Hello,

We make small motors and drive parts for household appliances on our own lines. We now want a finished product of our own: a robot vacuum cleaner for dry cleaning of hard floors and thin carpet. We plan 300,000 a year at a middle price, so cost matters but it must not feel cheap. The fewer different gear parts we have to set up for, the better.

It has to get under furniture with 90 mm of room. The body may be up to 360 mm across, and the whole robot up to 3.5 kg. It should travel at 0.25 m/s or more, cross door sills of 14 mm, and sweep at least 35 mm beyond its own outline, because customers complain about edges and corners. It must cover a room in an orderly way, stop short of stairs, and notice furniture at a push of no more than 5 N.

We want 1.8 hours of cleaning per charge in the normal setting, a rated power of 25 W in that setting, and a 14.4 V supply. It should hold 0.2 kg of dirt. Owners must be able to empty it, and clear hair from whatever turns, without tools. Changing the battery may take a screwdriver.

Our charging dock exists already. It gives 19 V at up to 1 A through two sprung contacts that touch the robot from below, 73 mm apart and 45 mm behind its front edge. The dock sends a 38 kHz infrared beacon. A flat battery should be full within five hours.

The robot lives indoors among dust, grit, hair and pets, and bumps into things all day. IEC 60335-2-2 applies.

Please propose a complete design, including how each part is to be made.

Regards

# The design

## What the brief asks of the machine

At 3.1 kg the robot weighs 30 N. I estimate that 11 N rests on each drive wheel and 8 N on the front support. Three cases size the structure:

- **Bump.** At 0.28 m/s the robot carries ½ × 3.1 × 0.28² = 0.12 J. At about 3 N, the bumper's 3.5 mm take up only 0.01 J. The rest goes into its stops, and that peak has to be measured.
- **Sill.** A 63 mm wheel on a 14 mm edge has a lever of √(31.5² − 17.5²) = 26 mm. With half the weight on it, it needs 15.2 N × 26.2 mm = 0.40 N m.
- **Jam.** Hair or a cord can stall any drive, so each one is sized for its stall or has its current limited.

## Fitting under 90 mm

| Choice | Taken | Rejected, and why |
|---|---|---|
| Finding the way | Camera under a window in the top | A laser turret: the body is 81 high, which leaves it 9 mm |
| Edges | 136 mm roller and two side brushes | A wider roller alone: it stays inside the rim and cannot sweep 35 mm beyond |
| Wheels | Sprung arms that drop 21 mm | Fixed wheels: with 10 mm under the floor, a 14 mm sill lifts them off the ground |
| Dirt | Bin that slides out of the tail | Bin under a hatch: it would cut through the top glass |

From nose to tail come the caster, battery, fan, roller and bin. The battery lies ahead of the wheels and keeps the caster on the floor.

## Lifting dirt without a floating head

The side brushes sweep a radius of 72 mm about points 132 mm from the centre. They reach 204 mm, 41 beyond the 163 mm rim, and hand dirt inward to a 142 × 41 mm mouth.

The roller's tufts press 1 mm on a hard floor, and its blades clear it by 0.2 mm. At 1,350 rpm they move at 2.8 m/s, ten times the travel speed. The chamber is fixed. That works only while the body's height is fixed too, so the wheel springs must be weaker than the load on the wheels.

Air leaves the bin through an 80 × 7.7 mm slot. Its 616 mm² equals the area of the fan's 28 mm eye.

## An arm that is also the gearbox

Each wheel's gear case swings about a pin 51 mm from the axle, through 24°. The spring gives about 9 N at a lever of 46 mm, so about 8 N at the tyre before the arm's own weight. Of the estimated 11 N that leaves 3 N for the arm. Both have to be weighed; if the arm then leaves its upper stop, the spring must be weaker.

The pivot bearing is 25 mm long and spans the tyre's centre plane, so the tyre's load falls within its length. The axle's inner bush lies in that plane too. A microswitch trips when a wheel hangs some 15 mm down, and stops the drives.

## One gear family for four drives

Wheels and side brushes share their pinion, first gear and second gear. Only the last gear differs. Eight gear designs cover all 19 gears. Acetal always meets nylon. At their rated speeds the motors would turn the outputs about a fifth faster than listed, so they are pulsed.

| Drive | Motor | Ratio | Rated torque at output | Needed or allowed |
|---|---|---|---|---|
| Wheel, 85 rpm | 12 V, 1.5 W, 5,600 rpm | 56 | 2.6 mN m × 56 × 0.78 = 0.11 N m | sill 0.40; stall gives 0.6 |
| Side brush, 140 rpm | 12 V, 1 W, 7,000 rpm | 42.7 | 1.36 × 42.7 × 0.78 = 0.045 N m | carpet drag to be tested; peak 0.2 |
| Roller, 1,350 rpm | 12 V, 8 W, 9,500 rpm | 5.8 | 8.0 × 5.8 × 0.85 = 0.039 N m | current limit at 0.11 |

At wheel stall the last mesh carries 0.6 N m / 16.8 mm = 36 N. On 5 mm of module 0.8 tooth, with a form factor of 0.3, that is 30 MPa, about half of acetal's strength. The 14 W fan is bought complete, with its own bearings and driver.

## Feeling furniture, stairs and the dock

The bumper covers the front half and moves 3.5 mm. A leaf spring returns it, and two levers break light barriers. Pegs in V-shaped stops centre it and turn a push on the flank into rearward travel. Five infrared sensors look out through its tinted band.

Four cliff sensors sit in the front half. With those alone the robot could back over a stair and fall on someone, so two more sit beside the bin, some 75 mm behind the wheels' axles, and stop it in reverse. Two receivers beside the bin see the dock's beacon from behind. Two 21 × 17 mm pads, 73 mm apart, meet the dock's contacts.

## Emptying and clearing hair

A finger in the tail pushes the catch down 3 mm, and the bin slides out. The inlet's sill is 13.6 mm above the bin's inner floor and holds back the dirt below it, without a flap. The guard under the roller opens with two finger latches. The roller then shifts sideways off its hexagon and lifts out, and its idle bearing pulls off. The side brushes click on and off a square.

## Materials and processes at 300,000 a year

Moulds pay for themselves at this volume, so shape costs little and screws cost time. Moulded pieces get 0.6° of draft, walls near 2 mm and rounded inside corners.

| Pieces | Material | Process, and what it asks |
|---|---|---|
| Chassis, shells, bumper, guard, ducts, chamber, wheels, roller core and ends, filter frame, small covers and catches | ABS | Injection moulding; visible silver parts painted, inner faces bare for welds |
| Bin, lid, windows, start key | PC | Injection moulding; clear and tough, but no press fits |
| Wheel carriers, arms, roller gear case | PA6-GF30 | Injection moulding; stiff; arm pivots reamed |
| Gears | acetal, PA6 | Injection moulding; gate marks kept clear of the housings |
| Side brush cases, caster fork and roller, bearing cap, bump levers | acetal | Injection moulding; most serve as their own bearings |
| Axles, pivot pins, caster stem | steel C10C | Cold heading, zinc plated |
| Tyres | natural rubber | Pressed, then bonded on |
| Roller blades, caster tread | TPE | Moulded over their cores |
| Leaf spring; charging pads, switch trim | 301 stainless; brass | Stamping; pads nickel plated, trim chromed |
| Coil springs | spring steel | Coiling |
| Side brush hubs | PA6 | Moulded round their tufts |
| Circuit boards | FR4 | Etching, then soldering |
| Seals, filter sponge | foam, felt | Die cutting |

Motors, fan, camera, sensors, battery, glass, bristles, filter mesh and fine filter, speaker, switches, connectors, bushes, gear and hinge pins, stem clip, grommets, bumper rubber and screws are bought.

## Power and wiring

Four 18650 cells give 14.4 V × 3.2 Ah = 46.1 Wh. Normal running is budgeted at 1.4 A, or 20 W. Cells of 2.6 Ah would have only 3 % of run time in hand, which an ageing pack uses up; at 80 % of their capacity these still give 0.8 × 3.2 / 1.4 = 1.8 h, if the budgeted 1.4 A holds. The charger gives 0.9 A, 15 W at 16.8 V. It must be measured whether the other 4 W of the dock's 19 W cover its losses and the 1.5 W camera.

One main board lies over the battery with 24 sockets round its edges. Leads cross above the wheel housings. Those to the camera and start key have loops, so the top can be lifted while plugged in.

## Building and servicing it

Wheel modules, brush drives and the roller drive are built aside. The chassis takes its sensors and pads, then the chamber with its drive, the brush drives, wheel modules, fan, ducts, leaf spring and board. The bumper slides on from the front and its lower strip locks it. The top goes on with eight screws from below. Caster, battery, roller, guard and side brushes follow from underneath, and the bin slides in last. The battery door has two screws.

## Check against the brief

| Target | Verdict |
|---|---|
| 360 across, 90 high | Met: 326 and 81 mm, side brushes apart |
| 3.5 kg | Met: 3.1 kg, of which the glass is 0.53 |
| 0.25 m/s | Met: 0.28 m/s at 85 rpm |
| 14 mm sill | Not shown: smooth tyres would slip, so the tread must prove itself |
| 35 mm beyond the outline | Met diagonally ahead, toward corners: 41 mm; missed straight to the side: 178 − 163 = 15 mm past the widest point |
| Orderly coverage | To be tested in furnished rooms |
| Stairs | To be tested, forward and in reverse |
| 5 N push | To be tested; about 3 N expected head-on, but 3 × tan(40° + 17°) = 4.6 N on the flank at a friction of 0.3; above 5 N the leaf spring must be softer |
| 1.8 h | To be tested: 3.2 / 1.4 = 2.3 h when new, 1.8 h at 80 % of the capacity |
| 25 W, 14.4 V | Voltage met; power to be tested: the 20 W budget needs the motors to run below their ratings, which add up to 27 W; boost takes 33 W |
| 0.2 kg of dirt | Missed without a flap: about half a litre takes 0.2 kg at 0.4 kg/l, but that reaches above the inlet's sill and can fall back out; a light flap must shut the inlet when the fan stops, and still open with dirt heaped behind it, which is to be tried |
| Full in 5 h | To be tested: 3.2 / 0.9 = 3.6 h plus the final taper |
| Dock | Met for contact places and voltage; current to be tested: charging alone takes 15 W of the dock's 19 W; finding the beacon also to be tested |
| No tools for emptying and hair | Met for bin, main roller and side brushes; missed at the drive wheels' axles, which take a screwdriver to reach: the wheels must come off by hand, which needs a new arm and carrier; pulling out the snapped-in caster by hand is to be tested, and if hair can't be picked off its roller, the pressed-in axle must be made to pull out |
| Battery change with a screwdriver | Met: two screws |
| Few gear parts | Met: eight designs |
| Hard floors and thin carpet | To be tested: pick-up and drag on both |
| Dust, grit, hair, pets, daily bumps | To be tested in long running |
| IEC 60335-2-2 | To be tested |
| Middle price | Not costed; to be done before release |

Three changes are not in the model that follows, and hold up its release: the flap at the bin's inlet, drive wheels that come off by hand, and the new layout of side brushes and drive wheels.

The sill is the weakest point. The nose ramp and the caster's coned skirt lift the front in stages, until the roller has about 7 mm left to climb. But the bulges at the main roller's ends hang 3.5 mm above the floor and must slide over the edge. Grip will decide, not torque: at a square edge smooth tyres would need a friction of 26.2 / 17.5 = 1.5, more than rubber can be relied on to give. The tread's 2 mm blocks must hook the edge, or be made deeper. Whether they do is to be tested. The right-hand bulge covers the roller's gear case, 14 mm in radius about an axis 19.5 mm up, and if it catches, the roller's last gear must be smaller; the left-hand one has the same radius and holds up the roller's bearing, and if it catches, it must be made shallower.

In a square corner the last 27 mm stay out of reach. For 35 mm at the side, the side brushes and drive wheels must be laid out anew: tufts that are merely 20 mm longer would sweep 92 mm from the brushes' axes and get under the tyres, which stand on the floor at 85.5 mm. The drag of longer tufts and their room beside caster and roller have to be tested.

design.py (build123d, millimetres) builds the pieces and their assembly, and ends with product, the parts list, where each made piece names the folder of its shop programs. Its other words: bodies: what moves as one, the first standing still; joins: how the copies of a body hold; joints: a tree, each at 0 in the pose drawn; stops: copies that meet at the end of a range; couples: gears, screws, belts and cables; followers: pushed along until they touch; rolls: how it runs on the floor; springs: their two ends; cables: drawn only; order: each copy with the way it comes from, and how far; show: about six seconds of the product at work; along: threaded on before the wire is fixed; bends: pressed aside as the other moves; limbs: a latch, tab or flap that bends as part of its piece; yearly: how many are made in a year; spec: the ratings, loads, sizes and flows of such a product; drives: what moves each axis; tools: tool points with their payload. Part 1 of 5:

FILE: design.py
"""Robot vacuum cleaner, 325 mm class: nose toward -y, its left side at +x."""

import math
from functools import cache

from build123d import *


DRAFT = 0.6
LEAN = math.tan(math.radians(DRAFT))
SHUT_OFF = 3  # lean of the edges along which a mould's halves shut on each other
WALL = 2.2
ROOT_R = 1.1  # inside corners of the mouldings
SIDES = (1, -1)  # left, right

# Thread-forming screws: diameter, head diameter, head height, pilot, clearance hole, boss
LARGE = dict(d=2.9, head=5.5, high=2.4, pilot=2.3, clear=3.3, boss=6.0)
SMALL = dict(d=2.2, head=4.2, high=1.8, pilot=1.75, clear=2.5, boss=4.8)
TINY = dict(d=1.7, head=3.0, high=1.2, pilot=1.4, clear=2.0, boss=4.4)
SCREW_L, LONG_L, SHORT_L, FLANGE_L, TINY_L = 9.5, 13, 6.5, 8, 10

# Body
HEIGHT = 81
BODY_R, NOSE_R = 161, 151
CLEARANCE = 10
FLOOR_T = 2.8
FLOOR_TOP = CLEARANCE + FLOOR_T
WALL_TOP, RIM_TOP = 72, 24
WALL_INSET = 2.15
TAIL_Y, TAIL_R, TAIL_SLOPE = -38, 149, 0.24  # the cone that lifts the underside at the tail
RAMP_R, LEDGE_R, LEDGE_Z, LEDGE_END = 140, 144.5, 17.5, 8
SHELL_EDGE = ((NOSE_R - 2, 9.5), (BODY_R + 2, 14))  # where the rear shell begins
BAND_START = SHELL_EDGE[1][1] - 0.6
GATE_FLAT = BODY_R - 0.9  # a small flat at the widest place, for the mould's gate
BAY_X, BAY_Y, BAY_KNEE, BAY_TIP = 97.5, 67, 99.5, (117, 109.5)
RAIL_X, RAIL_Z = 93, 20.5
INLET_X, INLET_Z = 68, (26, 40)
SLOT_X, SLOT_Z = 40, (59.3, 67)
WHEEL_WELL = [(96.5, -30, 2), (115.5, -30), (115.5, -39.5, 2), (134.7, -39.5, 2), (136, -28), (136, 18, 8), (133.9, 29, 2), (119.5, 29, 2), (119, 44.5, 2), (96.5, 44.5, 2)]
LABEL = (-51, 51, -48, -2, 2.5)
SHELL_POSTS = [(59.5, -107.5, 8), (-59.5, -107.5, 8), (-18, -8, 8), (65, -38, 8), (145.5, -4, 7), (-145.5, -4, 7), (117, 80.5, 11), (-117, 80.5, 11)]
POST_TOP, RIB_TOP = 62, 18.5
LOCATING_POST, POST_PLAY, POST_CLEAR = 2, 0.7, 3.6  # the middle post locates the top shell; the others leave room for shrinkage
OVAL_AT, OVAL_SIZE, OVAL_TURN, OVAL_ROOF, OVAL_RIM = (-131.5, 52.5), (37, 27), 70, 23, 4
RHOMBUS, RHOMBUS_TIP, RIDGE_END, RIDGE_W, BUTTON_D = (6.5, 4.2), 1.2, 14, 1.2, 5  # half diagonals of the bright plate, width of its blunt ends; the ridge behind it
FACET_H, RIDGE_SLOPE, FACET_T, TRIM_T, BUTTON_PROUD, SWITCH_FLANGE = 7, 26, 1.5, 0.5, 2.5, (8, 0.8)
CLIFFS = [(147.5, 12.3), (147.5, -12.3), (149, 73.4), (149, -73.4)]  # radius, angle from the nose
REAR_CLIFF = (104, 79)  # beside the bin, behind the drive wheel
CLIFF_L, CLIFF_W, CLIFF_Z = 29, 7.2, (14.6, 31)
CLIFF_LENS, CLIFF_LENS_SHIFT = (19, 5), 3.5  # shifted away from the nose
CLIFF_SLOT, CLIFF_SILL = (-6.1, 6.1, 0.6, 7.5), 23  # a sensor's plug passes through here
PAD_AT, PAD_L, PAD_W, PAD_T, PAD_Z, PAD_LEG, PAD_TAB = (36.5, -118), 21, 17, 0.4, 8.6, 5, 3
PAD_CORNER, PAD_FIELD = 1.2, (-52, 52, -131, -105.5, 2.5)
SPEAKER_TURN, SPEAKER_R, SPEAKER_D, SPEAKER_Z = -114.5, 152.5, 27, 39  # upright behind the right-hand vents

# Battery
DOOR = (-56, 56, -101.3, -51, 3)
DOOR_T, DOOR_SCREW, DOOR_TONGUE = 2, (46.5, -95), (46.5, 53.5)
PACK_L, PACK_W, PACK_Y, PACK_Z = 72, 37.4, -74, 14.6  # four 18650 cells, two by two
PACK_ROOF = PACK_Z + PACK_W + 0.2
PACK_BAY = (-PACK_L / 2, PACK_L / 2, PACK_Y - PACK_W / 2, PACK_Y + PACK_W / 2, 1)
PLUG_BAY, PLUG_ROOF = (-53, -33, -91, -61, 1.5), 30  # room for finger and thumb on the pack's plug, behind the door
PACK_SOCKET_AT, PACK_SOCKET = (-45.5, -78), (10.4, 5.4, 10)

# Caster
CASTER_Y, CASTER_WELL, CASTER_ROOF, CASTER_TOP = -118.5, 45, 35.2, 48
CASTER_D, CASTER_W, TRAIL, FORK_R, FORK_KNEE = 25, 22, 7, 21, 15
CASTER_AXLE, STEM_D, STEM_Z = (3, 32), 5, 27.2
STEM_GROOVE, STEM_NECK, STEM_FINGER, STEM_PLAY = (46, 47.7), 4.2, 8, 0.2
CLIP_GROOVE, CLIP_D, CLIP_T = 4, 9, 0.7  # DIN 6799 clip that keeps the stem in the fork and takes the thrust
CLIP_Z = CASTER_ROOF - CLIP_T - 0.05
CASTER_CORE_D, CASTER_MARKS, CASTER_MARK_W, CASTER_MARK_FROM = 17, 3, 5, 2
CASTER_TAB = (11.8, 2, 1.2)  # reach, width and height of the tab that takes the core's gate, under the tread
CASTER_EYE = (6, 13)  # from the stem, over one row of the roller's marks

# Gear train that wheels and side brushes share: module, pinion teeth, wheel teeth
STAGE_1, STAGE_2, WHEEL_STAGE, BRUSH_STAGE = (0.5, 12, 48), (0.6, 12, 48), (0.8, 12, 42), (0.8, 12, 32)
SHIFT, BACKLASH = 0.3, 0.1  # of the module, on each gear
LEVEL_1, LEVEL_2, LEVEL_3, GEAR_ROOM = (0.6, 3.6), (4.0, 7.5), (7.9, 12.9), 13.3  # from the motor's wall
GEAR_PIN, GEAR_PIN_L, PIN_PRESS, PIN_SLIP = 2, 18, 0.02, 0.05
PIN_HEAD, SMALL_HEAD = (1.5, 1.2), (0.8, 1)  # rim and height of a headed pin's head
PIN_SEAT, PIN_BOSS, PIN_FLOOR, JOURNAL_SEAT = 2.7, 4.6, 0.9, 1.4
PIN_ROOM = GEAR_PIN_L - PIN_SEAT - GEAR_ROOM + 0.7  # depth of a cover's hole, which takes the longest pin of the standard
CASE_DEPTH = WALL + GEAR_ROOM
RUN, END_PLAY, PRESS = 0.2, 0.15, 0.04  # play of a moulded bearing and at each end of a hub, interference of a pressed seat
GATE_RING, GATE_RELIEF = 2.1, (1, 0.6)  # from a gear's pin to its gate; half width and depth of the groove in which the gate's vestige runs free
LEAD_IN, PINION_FLOOR, PINION_L, ROLLER_PINION_L = 0.3, 1, 6, 7

# Drive wheels; places are (y, z)
TRACK, TYRE_D, TYRE_W, TREADS, RIM_D = 213, 63, 17, 24, 54
AXLE = (7, TYRE_D / 2)
PIVOT, WHEEL_MOTOR, DROP = (-43, 22), (-35, 48), 24
ARM_X, CARRIER_X, CARRIER_W, CARRIER_TOP = 116, 94.3, 21.2, 67.7
AXLE_D, AXLE_HEX, BUSH_D, BUSH_L, BUSH_BOSS = 6, 8, 10, 6, 10.2
AXLE_PLAY, TIP_D, TIP_PRESS = 0.04, 4.5, 0.05  # shafts step down to a knurled tip, which passes their bearings and is pressed home to its shoulder
PIVOT_BOSS, PIVOT_INSET, PIVOT_TIP, CRADLE_R, TAIL_END_R = 11, 4, 13, 15, 2
PIVOT_BORE, PIVOT_GRIP = AXLE_D + 0.03, TIP_D - 0.03  # reamed, in the carrier and in the arm
FOOT_Z, FEET = 25, [(112, -58.2), (101, 51.5), (112, 51.5)]
ARM_SCREWS = [(-12, 18.8), (-21.5, 55.5), (21.8, 49.1)]
ARM_HORN, CARRIER_HORN, HORN_D, SPRING_X, SPRING_D, SPRING_WIRE = (-36, 67.5), (34.5, 60.3), 4.4, 123, 5.8, 0.6
TYRE_KEYS = 6
HOUSING_R, SHOULDER_AT, SHOULDER_R, SHOULDER_ROOT = 24.5, (5, 11.5), 4.5, 0.3  # the round housing at the axle stands out under the arm, with a shoulder in front

# Drop switch, a subminiature microswitch with lever
SWITCH_HX = -5.4  # lever's hinge along x
SWITCH_HY = 5.3  # lever's hinge above the mounting holes
SWITCH_REACH = 10.8  # lever's length from its hinge
SWITCH_LIFT = 12.5  # lever's slope at rest
SWITCH_WIDE = 3.2  # lever width
SWITCH_ROLLER = 0  # roller diameter, 0 for a plain lever
SWITCH_RISE = 0  # roller's axis above the lever
SWITCH_L = 12.8  # case length
SWITCH_H = 6.5  # case height
SWITCH_T = 5.8  # case thickness
SWITCH_BELOW = 1.5  # mounting holes above the case's foot
SWITCH_PITCH = 6.5  # between the mounting holes
SWITCH_HOLE = 2  # mounting hole
SWITCH_PX = -1.5  # plunger from the middle, along x
SWITCH_PD = 1.6  # plunger diameter
SWITCH_TX = [-5.08, 0, 5.08]  # terminals along x
SWITCH_TERM_W = 1.2  # terminal width
SWITCH_TERM_L = 3.5  # terminal length
SWITCH_TERM_T = 0.5  # terminal thickness
SWITCH_EYE = 0  # hole in the terminal, 0 for none
SWITCH_TRAVEL = 10.5  # the lever's swing
SWITCH_PRESSED = (4.6, 6)  # where the motor's can holds the lever at full drop

# Motors: can diameter, length, shaft diameter, shaft length, boss diameter, boss height, screws apart, thread
MOTOR_370 = (24.4, 30.8, 2, 8, 6.2, 1.2, 17, 2.5)
MOTOR_320 = (24.4, 18.2, 2, 8, 6.2, 1.2, 17, 2)
MOTOR_385 = (27.7, 37.8, 2.3, 11, 10, 2, 16, 2.5)

# Side brushes
BRUSH_AT, BRUSH_R, BRUSH_ARMS, BRUSH_TURN = (106, -78.5), 72, 3, 195
DISH_R, DISH_Z, HUB_POCKET_R = 35, 14.4, 18.7
HUB_D, HUB_Z, HUB_FLOOR, HUB_PARTING, SQUARE, JOURNAL_D = 30, (6, 15.5), 9.6, 9.8, 5, 8
HUB_BEAD, HUB_TONGUE = (2.1, 8.7), (1.5, 3.4, 13.4)  # crest of the beads that clip the hub on; half width, back and root of their tongues
TUFT_ROOT, TUFT_W, TUFT_Z, TUFT_TIP_W = (10, 17.3), 4.6, (7.4, 10.6), 10.5
TUFT_LIE = (7, 1.6)  # length and height of the end that the floor bends flat
SIDE_CASE_Z = LEDGE_Z + FLOOR_T
SIDE_LID_Z = SIDE_CASE_Z + CASE_DEPTH
SIDE_EARS = [(65.5, -98), (59.5, -63), (124, -70)]

# Main roller; places are (y, z)
ROLLER_D, CORE_D, CORE_X, ROW_X, ROWS, TWIST = 39, 20, 68, 67, 4, 80  # the tufts are 1 longer, and drawn only as far as the floor lets them reach
BLADE_GAP = 0.2  # under the blades on a hard floor
CORE_BORE, TUFT_HOLE, TUFT_DEPTH, TUFT_PITCH, BLADE_RING = 13, 2.5, 2.3, 4.4, (23, 64.5)
ROLLER = (29, ROLLER_D / 2)
ROW_TURN, TUFTS, END_D, END_T, FELT_T = 190, 29, 24, 2.2, 1.5
ROLLER_STAGE_1, ROLLER_STAGE_2, ROLLER_TILT = (0.8, 12, 40), (0.8, 16, 28), 100
ROLLER_CASE_X, ROLLER_SPLIT, ROLLER_CASE_W, ROLLER_WALL, PINION_RELIEF_D = -79.5, 9, 14.2, 2, 13
ROLLER_LEVEL_2, ROLLER_LEVEL_1, ROLLER_PIN, ROLLER_BUSH = (2.7, 7.4), (7.8, 11.8), 3, (-7.5, 2.5)
ROLLER_MOUNT, ROLLER_COVER_SCREWS = 18.8, [(5, 18.5), (5, -18.5), (50.7, 9.4)]
BULGE_R, BULGE_T, BULGE_X = 16, 1.7, -95.8
CAP_W, CAP_X = 14, (71.9, 78)
GUARD = (-78.7, 85.2, 1, 63.9, 2.5)
MOUTH_X, MOUTH_Y = 71, (7.5, 48.8)
LATCH_X, LATCH_W, LATCH_EDGE = 62, 17, -12.8
KEEPER_Y, KEEPER_Z, LATCH_BITE, LATCH_TOP = -5.3, (15, 16.8), 0.8, 29  # the roof of the finger's recess is the keeper
GUARD_TONGUE = (71.5, 76)
CLAMP_SCREWS = [(x * 42.6, 56.5) for x in (-1.5, -0.5, 0.5, 1.5)]
CLAMP_Z = 7.6
GUARD_GATE_Y, HOOD_GATE_X, VESTIGE = 56, -54, 0.6  # gates of guard and chamber, and the room that the chassis leaves for a gate's vestige
HOOD_R, HOOD_X, HOOD_END = 21.5, (ROLLER_CASE_X, 85.5), 42
HOOD_EARS, HOOD_EAR_Z, HOOD_FOOT, HOOD_FOOT_Z = [(80, -4.5), (90.3, 57), (-85.5, 57)], 20.5, (-84, -3.5), 14.4

# Fan and ducts
FAN_AT, FAN_R, FAN_Z, FAN_EYE, FAN_MOUTH = (22, -19), 30, (41, 55.6), 28, (-6, 11)
FAN_FEET, FAN_FOOT_R, FAN_FOOT_Z, FAN_POST_D = (200, 318, 358), 37, 19, 6
FOAM_T, BAY_FOAM_T, SEAL_T = 2, 3, 1.5  # soft foam; each is squeezed by 25 to 40 %
EXHAUST_START = FAN_AT[0] + FAN_R + 1.2
DUCT_T, SUCTION_Z, SUCTION_EARS = 1.8, (57, 67.4), [(-29.5, 19), (49, 48)]
EXHAUST_Z, EXHAUST_W, EXHAUST_LANE, EXHAUST_END, EXHAUST_EARS = (45.2, 66), 17, BAY_Y - 3.7, (148, 142), [(68, 24), (68, 44)]

# Bumper
BUMPER_R, BUMPER_Z, BUMPER_END, BUMPER_TAIL, BUMP = 163, (17.2, 68), 91.6, 4.4, 3.5
BAND_Z, BAND_END, BAND_LAP = 46, 75, 4
STRIP_R, STRIP_Z, SILL = 149.5, 14.5, 16
STRIP_SCREW_R, STRIP_SCREWS = 157.5, (0, 28.4, -28.4, 58.4, -58.4, 85.7, -85.7)
STOP_X, STOP_Y, STOP_SLOPE, SWAY = 155.5, 0.5, 40, 2  # V-shaped stops centre the bumper, and turn a push on its flank into travel to the rear
EYES, EYE_Z, EYE_H, EYE_T, EYE_HALF = (0, 30, -30, 62, -62), 54.5, 9, 3.5, 3.2
LEAF_T, LEAF_Z, LEAF_Y, LEAF_ROOT, LEAF_ARM, LEAF_ANGLE = 0.2, (35, 43), -152.2, 12, 30, 3
LEVER_AT, LEVER_TURN, LEVER_L, LEVER_Z, LEVER_POST = (106, -94), 222, 27, (38.4, 44.4), 6
LEVER_SPRING_X, LEVER_SPRING, LEVER_WIRE = 15, (5, 11), 0.35
BARRIER, BARRIER_Y, LEAD_NOTCH = (11, 5), -10, -17

# Top
DECK_Z, GLASS_R, GLASS_T, BRIM_R, BAND_FOOT = 74.7, 152, 3, 155.5, 69.8
WINDOW = (-13.5, 13.5, -128, -55, 9)
LENS_Y, KEY_Y, KEY_D, KEY_TRAVEL, KEY_FLOAT = -67, -114, 12, 0.25, 0.4
CAMERA_Z, CAMERA_SCREW_X, KEY_BOARD_Z, KEY_SCREW_X, KEY_BOARD = 68.7, 16, 69.4, 12, (32, 22, 1.2)
VENT_TURN, VENT_Z, VENT_H, VENTS = 135, (33.3, 39.5, 45.7), 3, ((19, 32), (34.5, 75))  # spans are measured from that line toward the nose
REAR_EYE, REAR_EYE_Z = (20, 37), (54, 67)
RECEIVER_R, RECEIVER_Z, RECEIVER_HALF = (152.4, 157.1), (56.5, 64.5), 1.8
JACK, RESET, PANEL_Z, BEZEL = (116.3, 9), (111.6, 6), (53, 64), 0.9  # angle from the nose, width

# Bin
BIN_PLAY, BIN_FRONT, BIN_SIDE, BIN_TOP, LID_TOP, BIN_WALL = 0.4, 68.5, 92.6, 57.5, 69.4, 2.4
BIN_TUBES, OVERTRAVEL, RAIL_FLARE, BIN_OUT = (66, 142.5), 1, (9, 3), 120
LID_HINGE, LID_PIN, LUG_R, LUG_X, LID_SWING = (BIN_FRONT + 3, 62.5), (2, 6), 2.9, (92.7, 95.9), 117
TONGUE_X, TONGUE_T, TONGUE_W, TONGUE_FOOT, TONGUE_SWING, BIN_SNAP_Y, BIN_SNAP_Z, BIN_BITE = 94, 1.3, 12, 49, 5, 88, 54, 0.7
CATCH_Y, CATCH_X, CATCH_FRONT, CATCH_SHELF, CATCH_Z, CATCH_TRAVEL, CATCH_W = 148.5, 20, 139, 28, 46, 3, 16.3
GUIDE_SLOT, GUIDE_PLAY, TOWER_WALL = 1.9, 0.1, 1.4
HOOK_Y, HOOK_TOP, HOOK_RAMP, CATCH_SPRING = 154, 72, 15, (9.5, 0.6)
FILTER, FILTER_Z, FILTER_TOP, FILTER_BARB_Z, FILTER_TAB_Z, SEAL_Z = (-66, 66, 75.5, 123.5, 4), 42, 57.1, 54, 34, 58.1
FILTER_Y = (FILTER[2] + FILTER[3]) / 2

# Main board
BOARD, BOARD_Z, BOARD_T = (-72, 72, -126, -52), 59, 1.6
BOARD_HOLE, POST_HOLE, KEY_HOLE, KEY_PLUG_X = 3.2, 13, 2.4, -11
BOARD_SCREWS = [(s * x, y) for s in SIDES for x, y in (PAD_AT, (48, -70))]
# JST side-entry sockets: pitch, width beyond the outer pins, depth, height, amperes
SERIES = {"PH": (2, 1.95, 7.6, 4.8, 2), "EH": (2.5, 2.5, 8.2, 4.3, 3), "GH": (1.25, 2.25, 4.05, 4.25, 1)}
# All are PH but the dock's (EH), the two-wire signal leads and the tail's sensors (GH), so that neither kind fits a motor's socket, or the other kind's
OTHER_SERIES = {"J12": "EH", "J13": "EH", "J10": "GH", "J11": "GH", "J18": "GH", "J23": "GH", "J24": "GH"}
# reference: ways, middle of the mouth at the board's edge, direction that the mouth faces
SOCKETS = {
    "J1": (8, (72, -63), 0), "J2": (2, (72, -76), 0), "J3": (3, (72, -84), 0), "J19": (4, (72, -94), 0),
    "J4": (8, (-72, -63), 180), "J5": (2, (-72, -76), 180), "J6": (3, (-72, -84), 180), "J20": (4, (-72, -94), 180),
    "J7": (4, (53, -52), 90), "J23": (5, (42.2, -52.8), 90), "J8": (6, (-10, -52), 90), "J9": (2, (-21, -52), 90), "J10": (2, (-28.1, -52.8), 90),
    "J11": (2, (-35.1, -52.8), 90), "J12": (2, (-42.9, -52), 90), "J18": (2, (-50.7, -52.8), 90), "J24": (5, (-59, -52.8), 90),
    "J21": (4, (47, -126), 270), "J13": (2, (27, -126), 270), "J14": (4, (17, -126), 270), "J15": (5, (5, -126), 270), "J16": (4, (-7, -126), 270),
    "J17": (8, (-22, -126), 270), "J22": (4, (-47, -126), 270),
}


# Places worked out from the sizes

def toward(start, length, angle):
    return (start[0] + length * math.cos(math.radians(angle)), start[1] + length * math.sin(math.radians(angle)))


def bearing(a, b):
    return math.degrees(math.atan2(b[1] - a[1], b[0] - a[0]))


def swung(point, centre, angle):
    return toward(centre, math.dist(point, centre), bearing(centre, point) + angle)


def on_rim(radius, angle):
    """The point at that angle from the nose."""
    return toward((0, 0), radius, angle - 90)


def both(*points):
    return [(side * x, y) for side in SIDES for x, y in points]


def centres(stage):
    return stage[0] * (stage[1] + stage[2]) / 2


def tip_radius(stage):
    return stage[0] * (stage[2] / 2 + 1 - SHIFT)


def ratio(*stages):
    return math.prod(stage[2] / stage[1] for stage in stages)


def meshed(places, stages, spin):
    """How each shaft is turned so that its teeth mesh, from the output back to the motor."""
    spins = [spin]
    for a, b, (_, pinion, wheel) in zip(places, places[1:], stages):
        line = bearing(a, b)
        spins.append((line + 180 + 180 / pinion - (spins[-1] - line) * wheel / pinion) % 360)
    return spins


def between(a, to_a, b, to_b):
    """The point at those distances from a and b, on the left of the line from a to b."""
    apart = math.dist(a, b)
    return toward(a, to_a, bearing(a, b) + math.degrees(math.acos((to_a**2 + apart**2 - to_b**2) / (2 * to_a * apart))))


WHEEL_STAGES, BRUSH_STAGES, ROLLER_STAGES = (WHEEL_STAGE, STAGE_2, STAGE_1), (BRUSH_STAGE, STAGE_2, STAGE_1), (ROLLER_STAGE_2, ROLLER_STAGE_1)
WHEEL_SECOND = toward(AXLE, centres(WHEEL_STAGE), 160)
WHEEL_FIRST = between(WHEEL_SECOND, centres(STAGE_2), WHEEL_MOTOR, centres(STAGE_1))
WHEEL_SHAFTS = [AXLE, WHEEL_SECOND, WHEEL_FIRST, WHEEL_MOTOR]
WHEEL_MOTOR_TURN = bearing(WHEEL_MOTOR, WHEEL_FIRST) + 90
BRUSH_SECOND = toward(BRUSH_AT, centres(BRUSH_STAGE), 210)
BRUSH_FIRST = toward(BRUSH_SECOND, centres(STAGE_2), 160)
BRUSH_MOTOR_TURN = 170
BRUSH_MOTOR = toward(BRUSH_FIRST, centres(STAGE_1), BRUSH_MOTOR_TURN - 90)
BRUSH_SHAFTS = [BRUSH_AT, BRUSH_SECOND, BRUSH_FIRST, BRUSH_MOTOR]
ROLLER_SPAN = centres(ROLLER_STAGE_1) + centres(ROLLER_STAGE_2)
ROLLER_SHAFTS = [toward(ROLLER, length, ROLLER_TILT) for length in (0, centres(ROLLER_STAGE_2), ROLLER_SPAN)]
ROLLER_MOUNTS = [toward(ROLLER_SHAFTS[2], side * ROLLER_MOUNT, ROLLER_TILT + 90) for side in SIDES]
# The motor's can slides under the lever like a cam, so the depth to which it presses doesn't hang on the arm's stop
SWITCH_TURN = bearing(PIVOT, WHEEL_MOTOR) - DROP - 90
SWITCH_AT = toward(toward(PIVOT, math.dist(PIVOT, WHEEL_MOTOR) + MOTOR_370[0] / 2 + SWITCH_PRESSED[1], SWITCH_TURN + 90), -SWITCH_PRESSED[0], SWITCH_TURN)
SWITCH_PEG, SWITCH_SCREW = (toward(SWITCH_AT, side * SWITCH_PITCH / 2, SWITCH_TURN) for side in SIDES)
SPRING_ENDS = [toward(a, -HORN_D / 2, bearing(a, b)) for a, b in ((ARM_HORN, CARRIER_HORN), (CARRIER_HORN, ARM_HORN))]  # the hooks bear on the far sides of their posts
FAN_POSTS = [toward(FAN_AT, FAN_FOOT_R, angle) for angle in FAN_FEET]
STRIP_BOSSES = [on_rim(STRIP_SCREW_R, angle) for angle in STRIP_SCREWS]
LEVER_FRAME = Pos(*LEVER_AT) * Rot(0, 0, LEVER_TURN)
AT_SPEAKER = Rot(0, 0, SPEAKER_TURN) * Pos(0, -SPEAKER_R, SPEAKER_Z) * Rot(90, 0, 0)
LID_FACE = SIDE_LID_Z + WALL
LID_CEILING = LID_TOP - BIN_WALL
CASTER_EYE_AT = (CASTER_EYE[0], CASTER_Y + CASTER_EYE[1])
STOP_APEX = (STOP_X, STOP_Y - SWAY * math.tan(math.radians(STOP_SLOPE)))
REAR_EYE_TURN = VENT_TURN - math.degrees(math.asin(sum(REAR_EYE) / 2 / BODY_R))


def bumper_radius(z):
    return BUMPER_R - (BUMPER_Z[1] - z) * LEAN


def leaning(y, start, z):
    """Where a shut-off edge that begins at (y, start) and leans forward has got to at the height z."""
    return y - (z - start) * math.tan(math.radians(SHUT_OFF))


def foot_faces(x):
    """Underside and top of a wheel carrier's drafted foot."""
    lean = (x - CARRIER_X) * LEAN
    return FOOT_Z + lean, FOOT_Z + WALL + 0.4 - lean


def bay_face(z):
    """The face of the bay's front wall that looks at the bin."""
    return BAY_Y - (z - CLEARANCE) * LEAN


def rail_top(y):
    return RAIL_Z - 0.6 + (BAY_KNEE - 3 - y) * LEAN


def motor_screws(motor, at, turn):
    return [toward(at, side * motor[6] / 2, turn) for side in SIDES]


# Sketches

def outline(*corners):
    """A polygon; a corner's third number is its radius."""
    area = sum(a[0] * b[1] - b[0] * a[1] for a, b in zip(corners, corners[1:] + corners[:1]))
    with BuildSketch() as sketch:
        Polygon(*[corner[:2] for corner in corners[::1 if area > 0 else -1]], align=None)
        for corner in corners:
            if len(corner) > 2 and corner[2]:
                fillet(sketch.vertices().sort_by_distance((*corner[:2], 0))[0], corner[2])
    return sketch.sketch


def plate(x0, x1, y0, y1, radius=0, grow=0):
    x0, x1, y0, y1 = min(x0, x1), max(x0, x1), min(y0, y1), max(y0, y1)
    with BuildSketch() as sketch:
        with Locations(((x0 + x1) / 2, (y0 + y1) / 2)):
            if radius:
                RectangleRounded(x1 - x0 + 2 * grow, y1 - y0 + 2 * grow, radius + grow)
            else:
                Rectangle(x1 - x0 + 2 * grow, y1 - y0 + 2 * grow)
    return sketch.sketch


def discs(diameter, *places, bore=0):
    with BuildSketch() as sketch:
        with Locations(*(places or [(0, 0)])):
            Circle(diameter / 2)
            if bore:
                Circle(bore / 2, mode=Mode.SUBTRACT)
    return sketch.sketch


def hexagon(across_flats):
    with BuildSketch() as sketch:
        RegularPolygon(across_flats / 2, 6, major_radius=False)
    return sketch.sketch


def wrapped(*circles, grow=0):
    """The line of a belt that runs anticlockwise round circles (centre, radius), which may touch; it passes behind those of negative radius."""
    circles, runs = [(centre, radius + grow) for centre, radius in circles], []
    for (a, ra), (b, rb) in zip(circles, circles[1:] + circles[:1]):
        slant = (ra - rb) / math.dist(a, b)
        normal = bearing(a, b) - math.degrees(math.acos(round(slant) if math.isclose(abs(slant), 1) else slant))
        runs.append((toward(a, ra, normal), toward(b, rb, normal), toward((0, 0), 1, normal + 90)))
    with BuildSketch() as sketch:
        with BuildLine():
            for (start, end, way), (following, *_) in zip(runs, runs[1:] + runs[:1]):
                if math.dist(start, end) > 1e-6:
                    Line(start, end)
                TangentArc(end, following, tangent=way)
        make_face()
    return sketch.sketch


def sector(inner, outer, start, end):
    """Part of a ring, between two angles from the nose."""
    middle = (start + end) / 2
    with BuildSketch() as sketch:
        with BuildLine():
            for radius in (inner, outer):
                ThreePointArc(on_rim(radius, start), on_rim(radius, middle), on_rim(radius, end))
            for angle in (start, end):
                Line(on_rim(inner, angle), on_rim(outer, angle))
        make_face()
    return sketch.sketch


def gear_outline(module, teeth, shift):
    """Involute teeth of 20 degrees, the first one on +x."""
    pitch, pressure = module * teeth / 2, math.radians(20)
    base, tip, root = pitch * math.cos(pressure), pitch + module * (1 + shift), pitch - module * (1.25 - shift)
    involute = lambda angle: math.tan(angle) - angle
    thick = (math.pi / 2 + 2 * shift * math.tan(pressure) - BACKLASH) / teeth
    half = lambda r: math.degrees(thick + involute(pressure) - involute(math.acos(min(base / r, 1))))
    start, edges = max(base, root), []
    for k in range(teeth):
        point = lambda r, side, step=0: toward((0, 0), r, 360 * (k + step) / teeth + side * half(r))
        for side in SIDES:
            edges.append(Edge.make_three_point_arc(point(start, side), point((start + tip) / 2, side), point(tip, side)))
            if root < base:
                edges.append(Edge.make_line(point(root, side), point(base, side)))
        edges += [Edge.make_line(point(tip, -1), point(tip, 1)), Edge.make_line(point(root, 1), point(root, -1, 1))]
    return Face(Wire(edges))


def pinion_outline(stage):
    return gear_outline(stage[0], stage[1], SHIFT)


def wheel_outline(stage):
    return gear_outline(stage[0], stage[2], -SHIFT)


# Features

def prism(sketches, start, end, taper=DRAFT, plane=Plane.XY):
    """Sketches extruded from the level start, where they have their size, to end, narrowing on the way."""
    solids = []
    for face in (f for sketch in (sketches if isinstance(sketches, list) else [sketches]) for f in sketch.faces()):
        solid = Solid.extrude(face.moved(Pos(0, 0, start)), (0, 0, end - start))
        if taper:
            walls = [f for f in solid.faces() if abs(f.normal_at().Z) < 0.5]
            solid = solid.draft(walls, Plane((0, 0, start), z_dir=(0, 0, end - start)), taper)
        solids.append(solid.moved(plane.location))
    return Part(solids)


def pad(sketches, start, end, taper=DRAFT, plane=Plane.XY):
    add(prism(sketches, start, end, taper, plane).solids())


def pocket(sketches, start, end, taper=DRAFT, plane=Plane.XY):
    add(prism(sketches, start, end, taper, plane).solids(), mode=Mode.SUBTRACT)


def holes(diameter, places, start, end, plane=Plane.XY):
    pocket(discs(diameter, *places), start, end, 0, plane)


def pilots(screw, places, mouth, bottom, plane=Plane.XY):
    pocket(discs(screw["pilot"], *places), mouth, bottom, plane=plane)


def bore(diameter, places, mouth, bottom, plane=Plane.XY):
    """A straight hole with a lead-in chamfer."""
    holes(diameter, places, mouth, bottom, plane)
    pocket(discs(diameter + 2 * LEAD_IN, *places), mouth, mouth + math.copysign(LEAD_IN + 0.1, bottom - mouth), 45, plane)


def seat(diameter, places, mouth, bottom, land, plane=Plane.XY):
    """A bore that has its size over a land at the bottom, and is drafted above it."""
    bore(diameter, places, mouth, bottom, plane)
    pocket(discs(diameter, *places), bottom + math.copysign(land, mouth - bottom), mouth, -DRAFT, plane)


def block(x0, x1, y0, y1, z0, z1):
    return prism(plate(x0, x1, y0, y1), z0, z1, 0)


def turned(*profile, at=(0, 0), start=0, arc=360):
    """A profile of (radius, z) corners revolved about an upright axis, from an angle off the nose."""
    with BuildPart() as part:
        revolve((Plane.XZ * outline(*profile)).faces(), Axis.Z, arc)
    return part.part.moved(Pos(*at) * Rot(0, 0, start - 90 if arc < 360 else 0))


def nearest(shapes, *point):
    return shapes.sort_by(lambda shape: shape.distance_to(point))[0]


def rounded_at(room, places, z):
    """A room whose upright corners at those places are rounded."""
    return room.solid().fillet(ROOT_R + 0.5, [nearest(room.edges(), *place, z) for place in places])


def coved(room, way=-1):
    """The room inside a shell, rounded all round its floor, or with way = 1 its ceiling."""
    edges = [edge for face in room.faces() if way * face.normal_at().Z > 0.3 for edge in face.edges()]
    return room.solid().fillet(ROOT_R, [edge for edge in edges if edges.count(edge) == 1])


def gate_grooves(pin, places, face, way, plane=Plane.XY):
    """Rings in a wall that clear the gates on the hubs of the gears."""
    middle, (half, depth) = pin + 2 * GATE_RING, GATE_RELIEF
    pocket(discs(middle + 2 * half, *places, bore=middle - 2 * half), face, face + way * depth, 0, plane)


def headed_pin(diameter, length, head):
    """z = 0 under its head."""
    r, (rim, high) = diameter / 2, head
    with BuildPart() as part:
        add(turned((0, -length), (r - 0.4, -length), (r, 0.4 - length), (r, 0), (r + rim, 0), (r + rim, high), (0, high)))
    return part.part


def stepped_shank(journal, tip):
    """Corners (radius, z) from the tip up to the head, whose underside is z = 0."""
    r, thin, end = (AXLE_D - AXLE_PLAY) / 2, TIP_D / 2, -journal - tip
    return [(0, end), (thin - 0.4, end), (thin, end + 0.4), (thin, -journal), (r, -journal), (r, 0)]


def foam_frame(outside, opening, thick):
    with BuildPart() as part:
        pad(outside - opening, 0, thick, 0)
    return part.part


def tongue_slots(inner, half, back):
    """Two U-shaped slots that free a tongue on each side of a hole."""
    return mirrored(plate(inner, back + 0.9, -half - 0.8, half + 0.8) - plate(0, back, -half, half))


def mirrored(shapes):
    """A sketch or solid on the left, and its image on the right."""
    return [shapes, shapes.mirror(Plane.YZ)]


def other_hand(piece, about=Plane.YZ):
    with BuildPart() as part:
        mirror(piece, about)
    return part.part


# Chassis

def bay_outline(grow=0, front=BAY_Y):
    slope = (BAY_TIP[1] - BAY_KNEE) / (BAY_TIP[0] - BAY_X)
    knee = BAY_KNEE + grow * (slope - math.hypot(1, slope))
    half = [(BAY_X + grow, front - grow, max(2.5 + grow, 1)), (BAY_X + grow, knee), (BAY_X + grow + 40, knee + 40 * slope), (BAY_X + grow + 40, 200)]
    return outline(*half, *[(-x, *rest) for x, *rest in half[::-1]])


def chassis_outline(inset=0):
    (x0, y0), (x1, y1) = SHELL_EDGE
    edge = [(x0 - 6, y0 + inset - 6 * (y1 - y0) / (x1 - x0)), (x1, y1 + inset), (x1, 200)]
    rear = outline(*edge, *[(-x, y) for x, y in edge[::-1]])
    with BuildSketch() as sketch:
        add(discs(2 * (BODY_R - inset)).rotate(Axis.Z, 90))
        add(rear & plate(inset - GATE_FLAT, GATE_FLAT - inset, -200, 200), mode=Mode.INTERSECT)
        add(discs(2 * (NOSE_R - inset)).rotate(Axis.Z, 90))
        add(bay_outline(inset), mode=Mode.SUBTRACT)
    return sketch.sketch


@cache
def under_tail(lift=0):
    """The air under the flat floor and the cone of the tail."""
    z, reach = CLEARANCE + lift, 260
    return turned((0, -20), (reach, -20), (reach, z + (reach - TAIL_R) * TAIL_SLOPE), (TAIL_R, z), (0, z), at=(0, TAIL_Y))


@cache
def underside(lift=0):
    """The air under the chassis, with the ramp at the nose and the dishes of the side brushes."""
    z, ledge, back = CLEARANCE + lift, LEDGE_Z + lift, lift / 2
    ramp = turned((2 * RAMP_R - LEDGE_R - back, 2 * z - ledge), (230, 2 * z - ledge), (230, ledge), (LEDGE_R - back, ledge))
    with BuildSketch(Plane.XZ) as dish:
        with BuildLine():
            bowl = ThreePointArc((DISH_R + 1.5, z - 0.8), (27, DISH_Z + lift - 1.2), (HUB_POCKET_R + lift, DISH_Z + lift))
            Polyline(bowl @ 1, (HUB_POCKET_R + lift - 0.1, ledge), (0, ledge), (0, z - 0.8), bowl @ 0)
        make_face()
    with BuildPart() as air:
        add(under_tail(lift))
        add(ramp & prism(plate(-240, 240, -240, LEDGE_END + lift), ledge + 1, -10, -SHUT_OFF))
        with Locations(*both(BRUSH_AT)):
            add(Solid.revolve(dish.sketch.face(), 360, Axis.Z))
    return air.part


def rooted(sketches, top, floor=FLOOR_TOP, base=CLEARANCE):
    """Ribs, posts or housings that grow from a base within a floor, each with a fillet round its foot."""
    solids = []
    for face in Sketch(sketches if isinstance(sketches, list) else [sketches]).faces():
        stem = prism(face, base, top) + prism(Face(face.outer_wire().offset_2d(ROOT_R + 0.1)), base, floor, 0)
        ledge = next(flat for flat in stem.faces() if flat.inner_wires())
        solids.append(stem.solid().fillet(ROOT_R, ledge.inner_wires()[0].edges()))
    return solids


def cliff_frames():
    return [Rot(0, 0, angle) * Pos(0, -radius) for radius, angle in CLIFFS]


def at_cliffs(sketch):
    return [frame * sketch for frame in cliff_frames()]


def rear_cliff_frames():
    """These sensors lie fore and aft along the bay's walls."""
    return [Pos(side * REAR_CLIFF[0], REAR_CLIFF[1]) * Rot(0, 0, -90 * side) for side in SIDES]


def at_rear_cliffs(sketch):
    return [frame * sketch for frame in rear_cliff_frames()]


def cliff_slots():
    return prism(at_cliffs(plate(*CLIFF_SLOT)), CLIFF_Z[1] + 2, CLIFF_SILL, SHUT_OFF)


def oval(grow):
    length, width = OVAL_SIZE
    ends = [toward(OVAL_AT, side * (length - width) / 2, OVAL_TURN) for side in SIDES]
    return wrapped(*[(end, width / 2) for end in ends], grow=grow)


def lever_angle():
    return bearing((0, 0), tuple((LEVER_FRAME * Pos(LEVER_L, 9)).position)) + 90


def bay_windows():
    tongue = plate(GUARD_TONGUE[0] - 0.5, GUARD_TONGUE[1] + 0.5, FLOOR_TOP + 0.1, FLOOR_TOP + 3.4)
    return [plate(-INLET_X, INLET_X, *INLET_Z, 2), plate(-SLOT_X, SLOT_X, *SLOT_Z, 2), *mirrored(tongue)]


def pack_socket_outline(grow=0):
    return plate(-PACK_SOCKET[0] / 2, PACK_SOCKET[0] / 2, -PACK_SOCKET[1] / 2, PACK_SOCKET[1] / 2, grow=grow)


LEAF_BARB_X = (7.8, 10.2)


def bulge_room(overrun=0):
    return prism(discs(2 * (BULGE_R - BULGE_T), ROLLER), BULGE_X + BULGE_T, GUARD[0] + overrun, 0, Plane.YZ) & block(-100, 0, 0, 60, 0, FLOOR_TOP + 0.05)


def latch_recess(rear, grow=0):
    side = LATCH_W / 2 + 0.6 + grow
    return mirrored(outline((LATCH_X - side, LATCH_EDGE - grow, 2 + grow), (LATCH_X + side, LATCH_EDGE - grow, 2 + grow), (LATCH_X + side, rear), (LATCH_X - side, rear)))


def bumper_ear():
    front, outer = STRIP_BOSSES[5][1] + SMALL["boss"] / 2 + 0.2 + BUMP, STOP_X + SWAY + 0.5
    return outline((NOSE_R - 1, front), (outer, front), (outer, STOP_Y), (STOP_X + SWAY, STOP_Y), STOP_APEX, (STOP_X - SWAY, STOP_Y), (NOSE_R - 1, STOP_Y))


def at_receivers(sketch):
    return [Rot(0, 0, side * REAR_EYE_TURN) * sketch for side in SIDES]

@cache
def make_chassis():
    caster, bay = (0, CASTER_Y), PACK_BAY
    cliff = (-CLIFF_L / 2, CLIFF_L / 2, -CLIFF_W / 2, CLIFF_W / 2, 1)
    px, py = PAD_AT
    with BuildPart() as part:
        # Tray with the front wall and the walls of the bin's bay; the top shell's skirts stand on the low rim
        pad(chassis_outline(), CLEARANCE, WALL_TOP)
        add(prism(chassis_outline(WALL_INSET), WALL_TOP, CLEARANCE) - underside(FLOOR_T), mode=Mode.SUBTRACT)
        add(turned((BODY_R - 3.1, RIM_TOP), (170, RIM_TOP), (170, 80), (BRIM_R - 5, 80), (BODY_R - 3.7, BAND_FOOT + 0.6)), mode=Mode.SUBTRACT)
        corners = [(0, -NOSE_R), *both(on_rim(BODY_R - 3, 115), (BAY_X + 11, BAY_KNEE + 2))]  # at the foot of the front wall, the rims and the bay's wings
        knees = [nearest(part.edges(), *place, WALL_TOP / 2) for place in both((BAY_X + WALL, BAY_KNEE - 1.5))]
        fillet([nearest(part.edges(), *place, SIDE_CASE_Z - 0.3) for place in corners] + knees, ROOT_R)
        # A fillet where the floor turns up into the ramp
        r, rise = RAMP_R - FLOOR_T / 2, (LEDGE_R - RAMP_R) / (LEDGE_Z - CLEARANCE)
        add(turned((r - 1, FLOOR_TOP - 1), (r - 1, FLOOR_TOP), (r, FLOOR_TOP, ROOT_R), (r + rise, FLOOR_TOP + 1), (r + rise + 0.5, FLOOR_TOP), start=-90, arc=180))
        # Housings that are hollowed from below
        pad(plate(*DOOR, grow=WALL), CLEARANCE, CLEARANCE + DOOR_T + WALL, 0)
        add(rooted(plate(*bay, grow=3), PACK_ROOF + WALL, CLEARANCE + DOOR_T + WALL))
        add(rooted(plate(*PLUG_BAY, grow=2.3), PLUG_ROOF + WALL, CLEARANCE + DOOR_T + WALL))
        add(rooted([discs(d + 3.8, (x, y)) for x, y, d in SHELL_POSTS], POST_TOP + 1.2))
        add(rooted(discs(9.6, *BOARD_SCREWS), BOARD_Z - 9))
        pad(discs(LARGE["boss"] + 0.4, *BOARD_SCREWS), BOARD_Z - 9, BOARD_Z)
        add(rooted(discs(CASTER_WELL + 4.2, caster), CASTER_ROOF + WALL))
        pad(discs(STEM_D + 4.6, caster), CASTER_ROOF + WALL, CASTER_TOP)
        pad(oval(2.4), CLEARANCE, 19.5, 20)
        pad(oval(-2), 19.5, OVAL_ROOF + 2)
        pad(at_cliffs(plate(*cliff, grow=2.15)), LEDGE_Z, CLIFF_Z[1] + 2)
        pad(mirrored(plate(108, 112.5, 75.5, 85.5)), CLEARANCE, CLIFF_Z[1] + 2)  # ties the rear sensors' housings to the posts beside them
        pad(at_rear_cliffs(plate(*cliff, grow=2.15)), CLEARANCE, CLIFF_Z[1] + 2)
        # Bosses for the modules
        pad(discs(LARGE["boss"], *both(*SIDE_EARS)), CLEARANCE, SIDE_LID_Z - WALL)
        for x, y in FEET:
            add(rooted(discs(LARGE["boss"] + 0.3, *both((x, y))), foot_faces(x)[0]))
        pad(discs(LARGE["boss"] + 0.2, *HOOD_EARS), CLEARANCE, HOOD_EAR_Z)
        pad(discs(10.5, HOOD_FOOT), CLEARANCE, HOOD_FOOT_Z, 2)
        add(rooted(discs(FAN_POST_D + 2.6, *FAN_POSTS), FAN_FOOT_Z))
        pad(discs(FAN_POST_D, *FAN_POSTS), FAN_FOOT_Z, FAN_FOOT_Z + 4.6)
        pad(discs(SMALL["boss"] + 0.2, *both(DOOR_SCREW)), CLEARANCE, 22)
        pad(latch_recess(KEEPER_Y, 1.8), CLEARANCE, KEEPER_Z[1])
        # Channels in which the rear sensors stand, each on a web from its post
        (back, face), half = RECEIVER_R, RECEIVER_HALF
        pad(at_receivers(sector(back - 2, face - 1.5, -half - 0.75, half + 0.75) - sector(back + 0.4, 170, 0.15 - half, half - 0.15)), CLEARANCE, POST_TOP + 1)
        pad(at_receivers(plate(-1.1, 1.1, 1.5 - face, 5 - back)), CLEARANCE, RECEIVER_Z[0])
        # Cradle with a groove for the speaker's rim
        cradle = prism(Rot(0, 0, SPEAKER_TURN) * plate(-SPEAKER_D / 2 - 1, SPEAKER_D / 2 + 1, -SPEAKER_R - 2.9, 0.9 - SPEAKER_R), SPEAKER_Z - 5, CLEARANCE, -DRAFT)
        add(cradle - [AT_SPEAKER * prism(discs(d), back, face, 0) for d, back, face in ((SPEAKER_D - 3, -2, 4), (SPEAKER_D + 0.05, -0.02, 2.02))])
        # Ribs on the floor
        add(rooted([plate(-88, 88, y - 0.9, y + 0.9) - plate(*gap, -60, 0) for y, gap in ((-46.6, (42, 58)), (-16.4, (52, 66)))], RIB_TOP))
        add(rooted([plate(x - 0.9, x + 0.9, -46.6, -16.4) for x in (-78, -25, 2, 22, 40, 78)], RIB_TOP))
        pad(mirrored(plate(103, 146, 69.2, 70.8) & discs(2 * BODY_R - 5)), CLEARANCE, 19)
        pad(mirrored(plate(138.2, 141.2, -23, 30)), CLEARANCE, POST_TOP - 3)  # outer walls of the wheel wells
        add(underside(), mode=Mode.SUBTRACT)
        # What stands out below: bezels of the cliff sensors, the bulge over the roller's gear
        pad(at_cliffs(plate(*cliff, grow=2.15)), LEDGE_Z, CLIFF_Z[0], 3)
        add(prism(discs(2 * BULGE_R, ROLLER), BULGE_X, GUARD[0] - 0.3, 0, Plane.YZ) & prism(plate(BULGE_X, 0, 0, 60), FLOOR_TOP, 0))
        # Rails for the bin, ears that stop the bumper, seat of the leaf spring
        rail = outline((BAY_Y - 1, RAIL_Z - 2.6), (BAY_KNEE - 3, RAIL_Z - 2.6), (BAY_KNEE - 3, RAIL_Z - 2), *[(y, rail_top(y)) for y in (BAY_KNEE - 8, BAY_Y - 1)])
        add(mirrored(prism(rail, RAIL_X, BAY_X + 1, 0, Plane.YZ)))
        pad(mirrored(bumper_ear()), LEDGE_Z, LEDGE_Z + 3, 0)
        pad(plate(-5, 5, LEAF_Y - LEAF_T - 1.8, -NOSE_R + 1), LEAF_Z[0] - 0.5, LEAF_Z[0] + 1.5, 0)
        pad(plate(-5, 5, LEAF_Y - LEAF_T - 1.8, LEAF_Y - LEAF_T), LEAF_Z[0] + 1.5, LEAF_Z[1] + 1)
        pad(mirrored(plate(7.5, 10.5, LEAF_Y, -NOSE_R + 1.4)), LEAF_Z[0] - 0.5, LEAF_Z[1] + 2.6)
        barb = outline((LEAF_Y + 0.4, LEAF_Z[1] + 0.1), (LEAF_Y - 0.52, LEAF_Z[1] + 0.1), (LEAF_Y - 0.5, LEAF_Z[1] + 0.6), (LEAF_Y + 0.4, LEAF_Z[1] + 2.4))
        add(mirrored(prism(barb, *LEAF_BARB_X, 0, Plane.YZ)))
        # Recesses and openings of the underside
        pocket(plate(*LABEL), CLEARANCE, CLEARANCE + 0.6, 0)
        pocket(plate(*PAD_FIELD), CLEARANCE, CLEARANCE + 0.6, 0)
        pocket(plate(*PAD_FIELD) - plate(*PAD_FIELD, grow=-0.7), CLEARANCE, CLEARANCE + 1, 0)
        pad(mirrored(plate(px - PAD_L / 2 + 0.3, px + PAD_L / 2 - 0.3, py - PAD_W / 2 + 0.9, py + PAD_W / 2 - 0.9, 0.8)), CLEARANCE + 0.6, PAD_Z + PAD_T, 0)
        pocket([slot for s in SIDES for slot in mirrored(plate(px - PAD_LEG / 2 - 0.3, px + PAD_LEG / 2 + 0.3, py + s * (PAD_W / 2 - 0.9), py + s * (PAD_W / 2 + 0.45)))], 8, FLOOR_TOP + 0.1, 0)
        pocket(plate(*DOOR, grow=0.3), CLEARANCE, CLEARANCE + DOOR_T, 0)
        add(coved(prism(plate(*bay, grow=0.9), CLEARANCE, PACK_ROOF), 1), mode=Mode.SUBTRACT)
        add(coved(prism(plate(*PLUG_BAY), CLEARANCE, PLUG_ROOF), 1), mode=Mode.SUBTRACT)
        pocket(mirrored(plate(DOOR_TONGUE[0] - 0.5, DOOR_TONGUE[1] + 0.5, DOOR[3] - 6, DOOR[3] + 0.3)), CLEARANCE, 16, 0)
        pocket(mirrored(plate(DOOR_TONGUE[0] - 0.5, DOOR_TONGUE[1] + 0.5, DOOR[3], DOOR[3] + 3)), FLOOR_TOP, 16, 0)
        add(coved(prism(discs(CASTER_WELL, caster), CLEARANCE, CASTER_ROOF), 1), mode=Mode.SUBTRACT)
        pocket(mirrored(outline(*WHEEL_WELL)), 5, 19, 0)
        pocket(plate(*GUARD, grow=0.3), 5, FLOOR_TOP + 0.05, 0)
        pocket(latch_recess(GUARD[2] + 1), CLEARANCE, KEEPER_Z[0])
        # Room for the gates of door, guard and chamber
        pocket(plate(0, DOOR[1] + VESTIGE, PACK_Y - 3, PACK_Y + 3), CLEARANCE, CLEARANCE + DOOR_T, 0)
        pocket(plate(0, GUARD[1] + VESTIGE, GUARD_GATE_Y - 4, GUARD_GATE_Y + 4), 5, FLOOR_TOP + 0.05, 0)
        pocket(plate(HOOD_GATE_X - 5, HOOD_GATE_X + 5, BAY_Y - 5, hood_rear(WALL_TOP) + VESTIGE), WALL_TOP, HOOD_END)
        add(bulge_room(), mode=Mode.SUBTRACT)
        pocket(oval(0), CLEARANCE, 18, 25)
        pocket(oval(-OVAL_RIM), 18, OVAL_ROOF)
        pocket(at_cliffs(plate(*cliff)), CLIFF_Z[0] - 1, CLIFF_Z[1])
        pocket(at_rear_cliffs(plate(*cliff)), CLEARANCE - 1, CLIFF_Z[1])
        pocket(at_rear_cliffs(plate(*CLIFF_SLOT[:2], -3.3, 3.3)), CLIFF_Z[1] + 2, CLIFF_Z[1] - 1, SHUT_OFF)  # for hooks and plug
        add(cliff_slots().solids(), mode=Mode.SUBTRACT)
        pocket([discs(d, (x, y)) for x, y, d in SHELL_POSTS], CLEARANCE, POST_TOP - WALL)
        pocket(discs(6, *BOARD_SCREWS), 8, BOARD_Z - 11)
        holes(7, [HOOD_FOOT], CLEARANCE, HOOD_FOOT_Z - 2)
        # Holes
        posts = [post[:2] for post in SHELL_POSTS]
        holes(LARGE["clear"], [HOOD_FOOT], CLEARANCE, HOOD_FOOT_Z)
        holes(POST_CLEAR, posts, CLEARANCE, POST_TOP)
        for k, post in enumerate(posts):
            holes(LARGE["boss"] + 0.7 + (0 if k == LOCATING_POST else POST_PLAY), [post], POST_TOP, POST_TOP + 2)
        holes(STEM_D + 0.1, [caster], CASTER_ROOF, CASTER_TOP)
        holes(5, [CASTER_EYE_AT], CASTER_ROOF, CASTER_ROOF + WALL)
        holes(7, [OVAL_AT], OVAL_ROOF, OVAL_ROOF + 2)
        holes(SWITCH_FLANGE[0] + 0.2, [OVAL_AT], OVAL_ROOF, OVAL_ROOF + SWITCH_FLANGE[1])
        holes(JOURNAL_D + 4.2, both(BRUSH_AT), LEDGE_Z, SIDE_CASE_Z)
        holes(PIN_BOSS + 0.8, both(BRUSH_SECOND), SIDE_CASE_Z, SIDE_CASE_Z - 1.6)
        pilots(LARGE, BOARD_SCREWS, BOARD_Z, BOARD_Z - 11)
        pilots(LARGE, both(*SIDE_EARS[:2]), SIDE_LID_Z - WALL, FLOOR_TOP)
        pilots(LARGE, both(SIDE_EARS[2]), SIDE_LID_Z - WALL, SIDE_CASE_Z)
        pilots(LARGE, HOOD_EARS, HOOD_EAR_Z, FLOOR_TOP - 0.4)
        pilots(LARGE, FAN_POSTS, FAN_FOOT_Z + 4.6, FLOOR_TOP)
        pilots(LARGE, both(*FEET[1:]), FOOT_Z + 0.3, FLOOR_TOP + 0.6)
        pilots(LARGE, both(FEET[0]), FOOT_Z + 0.3, DISH_Z + FLOOR_T)
        pilots(SMALL, both(DOOR_SCREW), CLEARANCE + DOOR_T, 22)
        # Windows toward the bin, slots for the guard's tongues, notches for levers and leads
        pocket(bay_windows(), -BAY_Y - 0.5, -BAY_Y + 3.3, 0, Plane.XZ)
        notch = plate(-6.5, 6.5, -NOSE_R - 2, -NOSE_R + 4)
        pocket(mirrored(Rot(0, 0, lever_angle()) * notch), WALL_TOP + 1, LEVER_Z[0] - 1)
        pocket(Rot(0, 0, LEAD_NOTCH) * notch, WALL_TOP + 1, EYE_Z)
        pocket(Pos(*PACK_SOCKET_AT) * pack_socket_outline(0.1), PLUG_ROOF, PLUG_ROOF + WALL, 0)
        # Two tongues whose beads snap into the groove of the caster's stem
        r, (low, high) = STEM_D / 2, STEM_GROOVE
        pocket([Pos(*caster) * slot for slot in tongue_slots(1, 1.3, r + 1.2)], CASTER_TOP, CASTER_TOP - STEM_FINGER)
        pocket(mirrored(Pos(*caster) * plate(r + 1.8, r + 4, -2.1, 2.1)), CASTER_TOP, CASTER_TOP - STEM_FINGER)
        bead = outline((r + 0.3, low - 0.2), (STEM_NECK / 2 + 0.05, low + 1), (STEM_NECK / 2 + 0.05, high - 0.4), (r + 0.3, high + 0.25))
        add(mirrored(prism(bead, -CASTER_Y - 1, -CASTER_Y + 1, 0, Plane.XZ)))
    return part.part


@cache
def make_battery_door():
    with BuildPart() as part:
        pad(plate(*DOOR) - discs(CASTER_WELL + 0.4, (0, CASTER_Y)), CLEARANCE, CLEARANCE + DOOR_T, 0)
        # Ribs that carry the pack, tongues that hook over the floor
        pad([plate(x - 0.6, x + 0.6, PACK_Y - 17, PACK_Y + 17) for x in (-28, -10, 10, 28)], CLEARANCE + DOOR_T, PACK_Z, 0)
        y = DOOR[3]
        tongue = outline((y - 2.5, CLEARANCE + 1), (y, CLEARANCE + 1), (y, FLOOR_TOP + 0.15), (y + 2.6, FLOOR_TOP + 0.15), (y + 2.6, FLOOR_TOP + 1.2), (y + 2, FLOOR_TOP + 1.8), (y - 2.5, FLOOR_TOP + 1.8))
        add(mirrored(prism(tongue, *DOOR_TONGUE, 0, Plane.YZ)))
        holes(SMALL["clear"], both(DOOR_SCREW), CLEARANCE, CLEARANCE + DOOR_T)
        holes(SMALL["head"] + 0.8, both(DOOR_SCREW), CLEARANCE, CLEARANCE + 1)
    return part.part


@cache
def make_charging_pad(folded=True):
    """Its two legs pass through the floor and are then folded over."""
    y, rise, t = PAD_W / 2, FLOOR_TOP - PAD_Z, PAD_T
    if folded:
        half = [(y, 0, 2 * t), (y, rise, t), (y + PAD_TAB, rise), (y + PAD_TAB, rise + t), (y - t, rise + t, 2 * t), (y - t, t, t)]
    else:
        top = rise + PAD_TAB - 2 * t + 1.5 * t * math.pi / 2
        half = [(y, 0, 2 * t), (y, top), (y - t, top), (y - t, t, t)]
    with BuildPart() as part:
        pad(outline(*half, *[(-a, *rest) for a, *rest in half[::-1]]), -PAD_LEG / 2, PAD_LEG / 2, 0, Plane.YZ)
        pad(plate(-PAD_L / 2, PAD_L / 2, -y + 2 * t, y - 2 * t, PAD_CORNER), 0, t, 0)
    return part.part


def rhombus(grow=0):
    (x, y), tip, ridge = RHOMBUS, RHOMBUS_TIP / 2, RIDGE_W / 2
    half = [(ridge, -y - grow), (x + grow, -tip - grow / 2), (x + grow, tip + grow / 2), (ridge, y + grow)]
    return half + [(-a, b) for a, b in half[::-1]]


def facets(inset):
    """What lies above the hood's skin: a flat rhombus, a ridge that slopes from its rear corner, and a facet on each side of the ridge."""
    corner, tip = (Vector(*point, -FACET_H) for point in rhombus()[3:1:-1])
    ridge = Vector(0, *toward((0, 0), 1, RIDGE_SLOPE))
    with BuildPart() as part:
        add(block(0, 20, -20, 20, inset - FACET_H, 0))
        for edge in (tip - corner, Vector(1, 0, 0)):
            split(bisect_by=Plane(corner, z_dir=edge.cross(ridge)).offset(inset))
        mirror(about=Plane.YZ)
    return part.part


@cache
def make_switch_hood():
    """Faceted cover of the power switch, in the rear half of the oval recess; z = 0 on the recess's roof."""
    length, width = (size - 2 * OVAL_RIM - 0.4 for size in OVAL_SIZE)
    with BuildSketch() as plan:
        SlotOverall(length, width, rotation=90)
        add(plate(-width, width, -RHOMBUS_TIP / 2, length), mode=Mode.INTERSECT)
        add(outline(*rhombus()))
    with BuildSketch() as room:
        SlotOverall(length - 2 * FACET_T, width - 2 * FACET_T, rotation=90)
        add(plate(-width, width, FACET_T - RHOMBUS_TIP / 2, length), mode=Mode.INTERSECT)
    with BuildPart() as part:
        pad(plan.sketch, 0, -FACET_H)
        add(facets(0), mode=Mode.INTERSECT)
        add(prism(room.sketch, 0, -FACET_H) & facets(FACET_T), mode=Mode.SUBTRACT)
        pocket(discs(BUTTON_D + 0.4), 0, -FACET_H)
    return part.part


@cache
def make_switch_trim():
    """Bright rhombus round the button, with a tail that is bent to lie on the hood's ridge; z = 0 on its back."""
    y, t, lap = RHOMBUS[1], TRIM_T, math.tan(math.radians(RIDGE_SLOPE / 2))
    root = y + t * lap
    end = toward((y, 0), (RIDGE_END - y) / math.cos(math.radians(RIDGE_SLOPE)), RIDGE_SLOPE)
    with BuildPart() as part:
        pad(outline(*rhombus()) & plate(-10, 10, -10, y - 2 * t * lap), 0, -t, 0)
        pad(outline((0, 0), (y, 0, t), end, toward(end, t, RIDGE_SLOPE - 90), (root, -t, 2 * t), (0, -t)), -RIDGE_W / 2, RIDGE_W / 2, 0, Plane.YZ)
        holes(BUTTON_D + 0.3, [(0, 0)], 0, -t)
    return part.part


# Caster

def fork_bay(grow=0):
    half = CASTER_AXLE[1] / 2 - 0.7
    return plate(-half, half, TRAIL - CASTER_D / 2 - 1.3, 40, 9, grow)
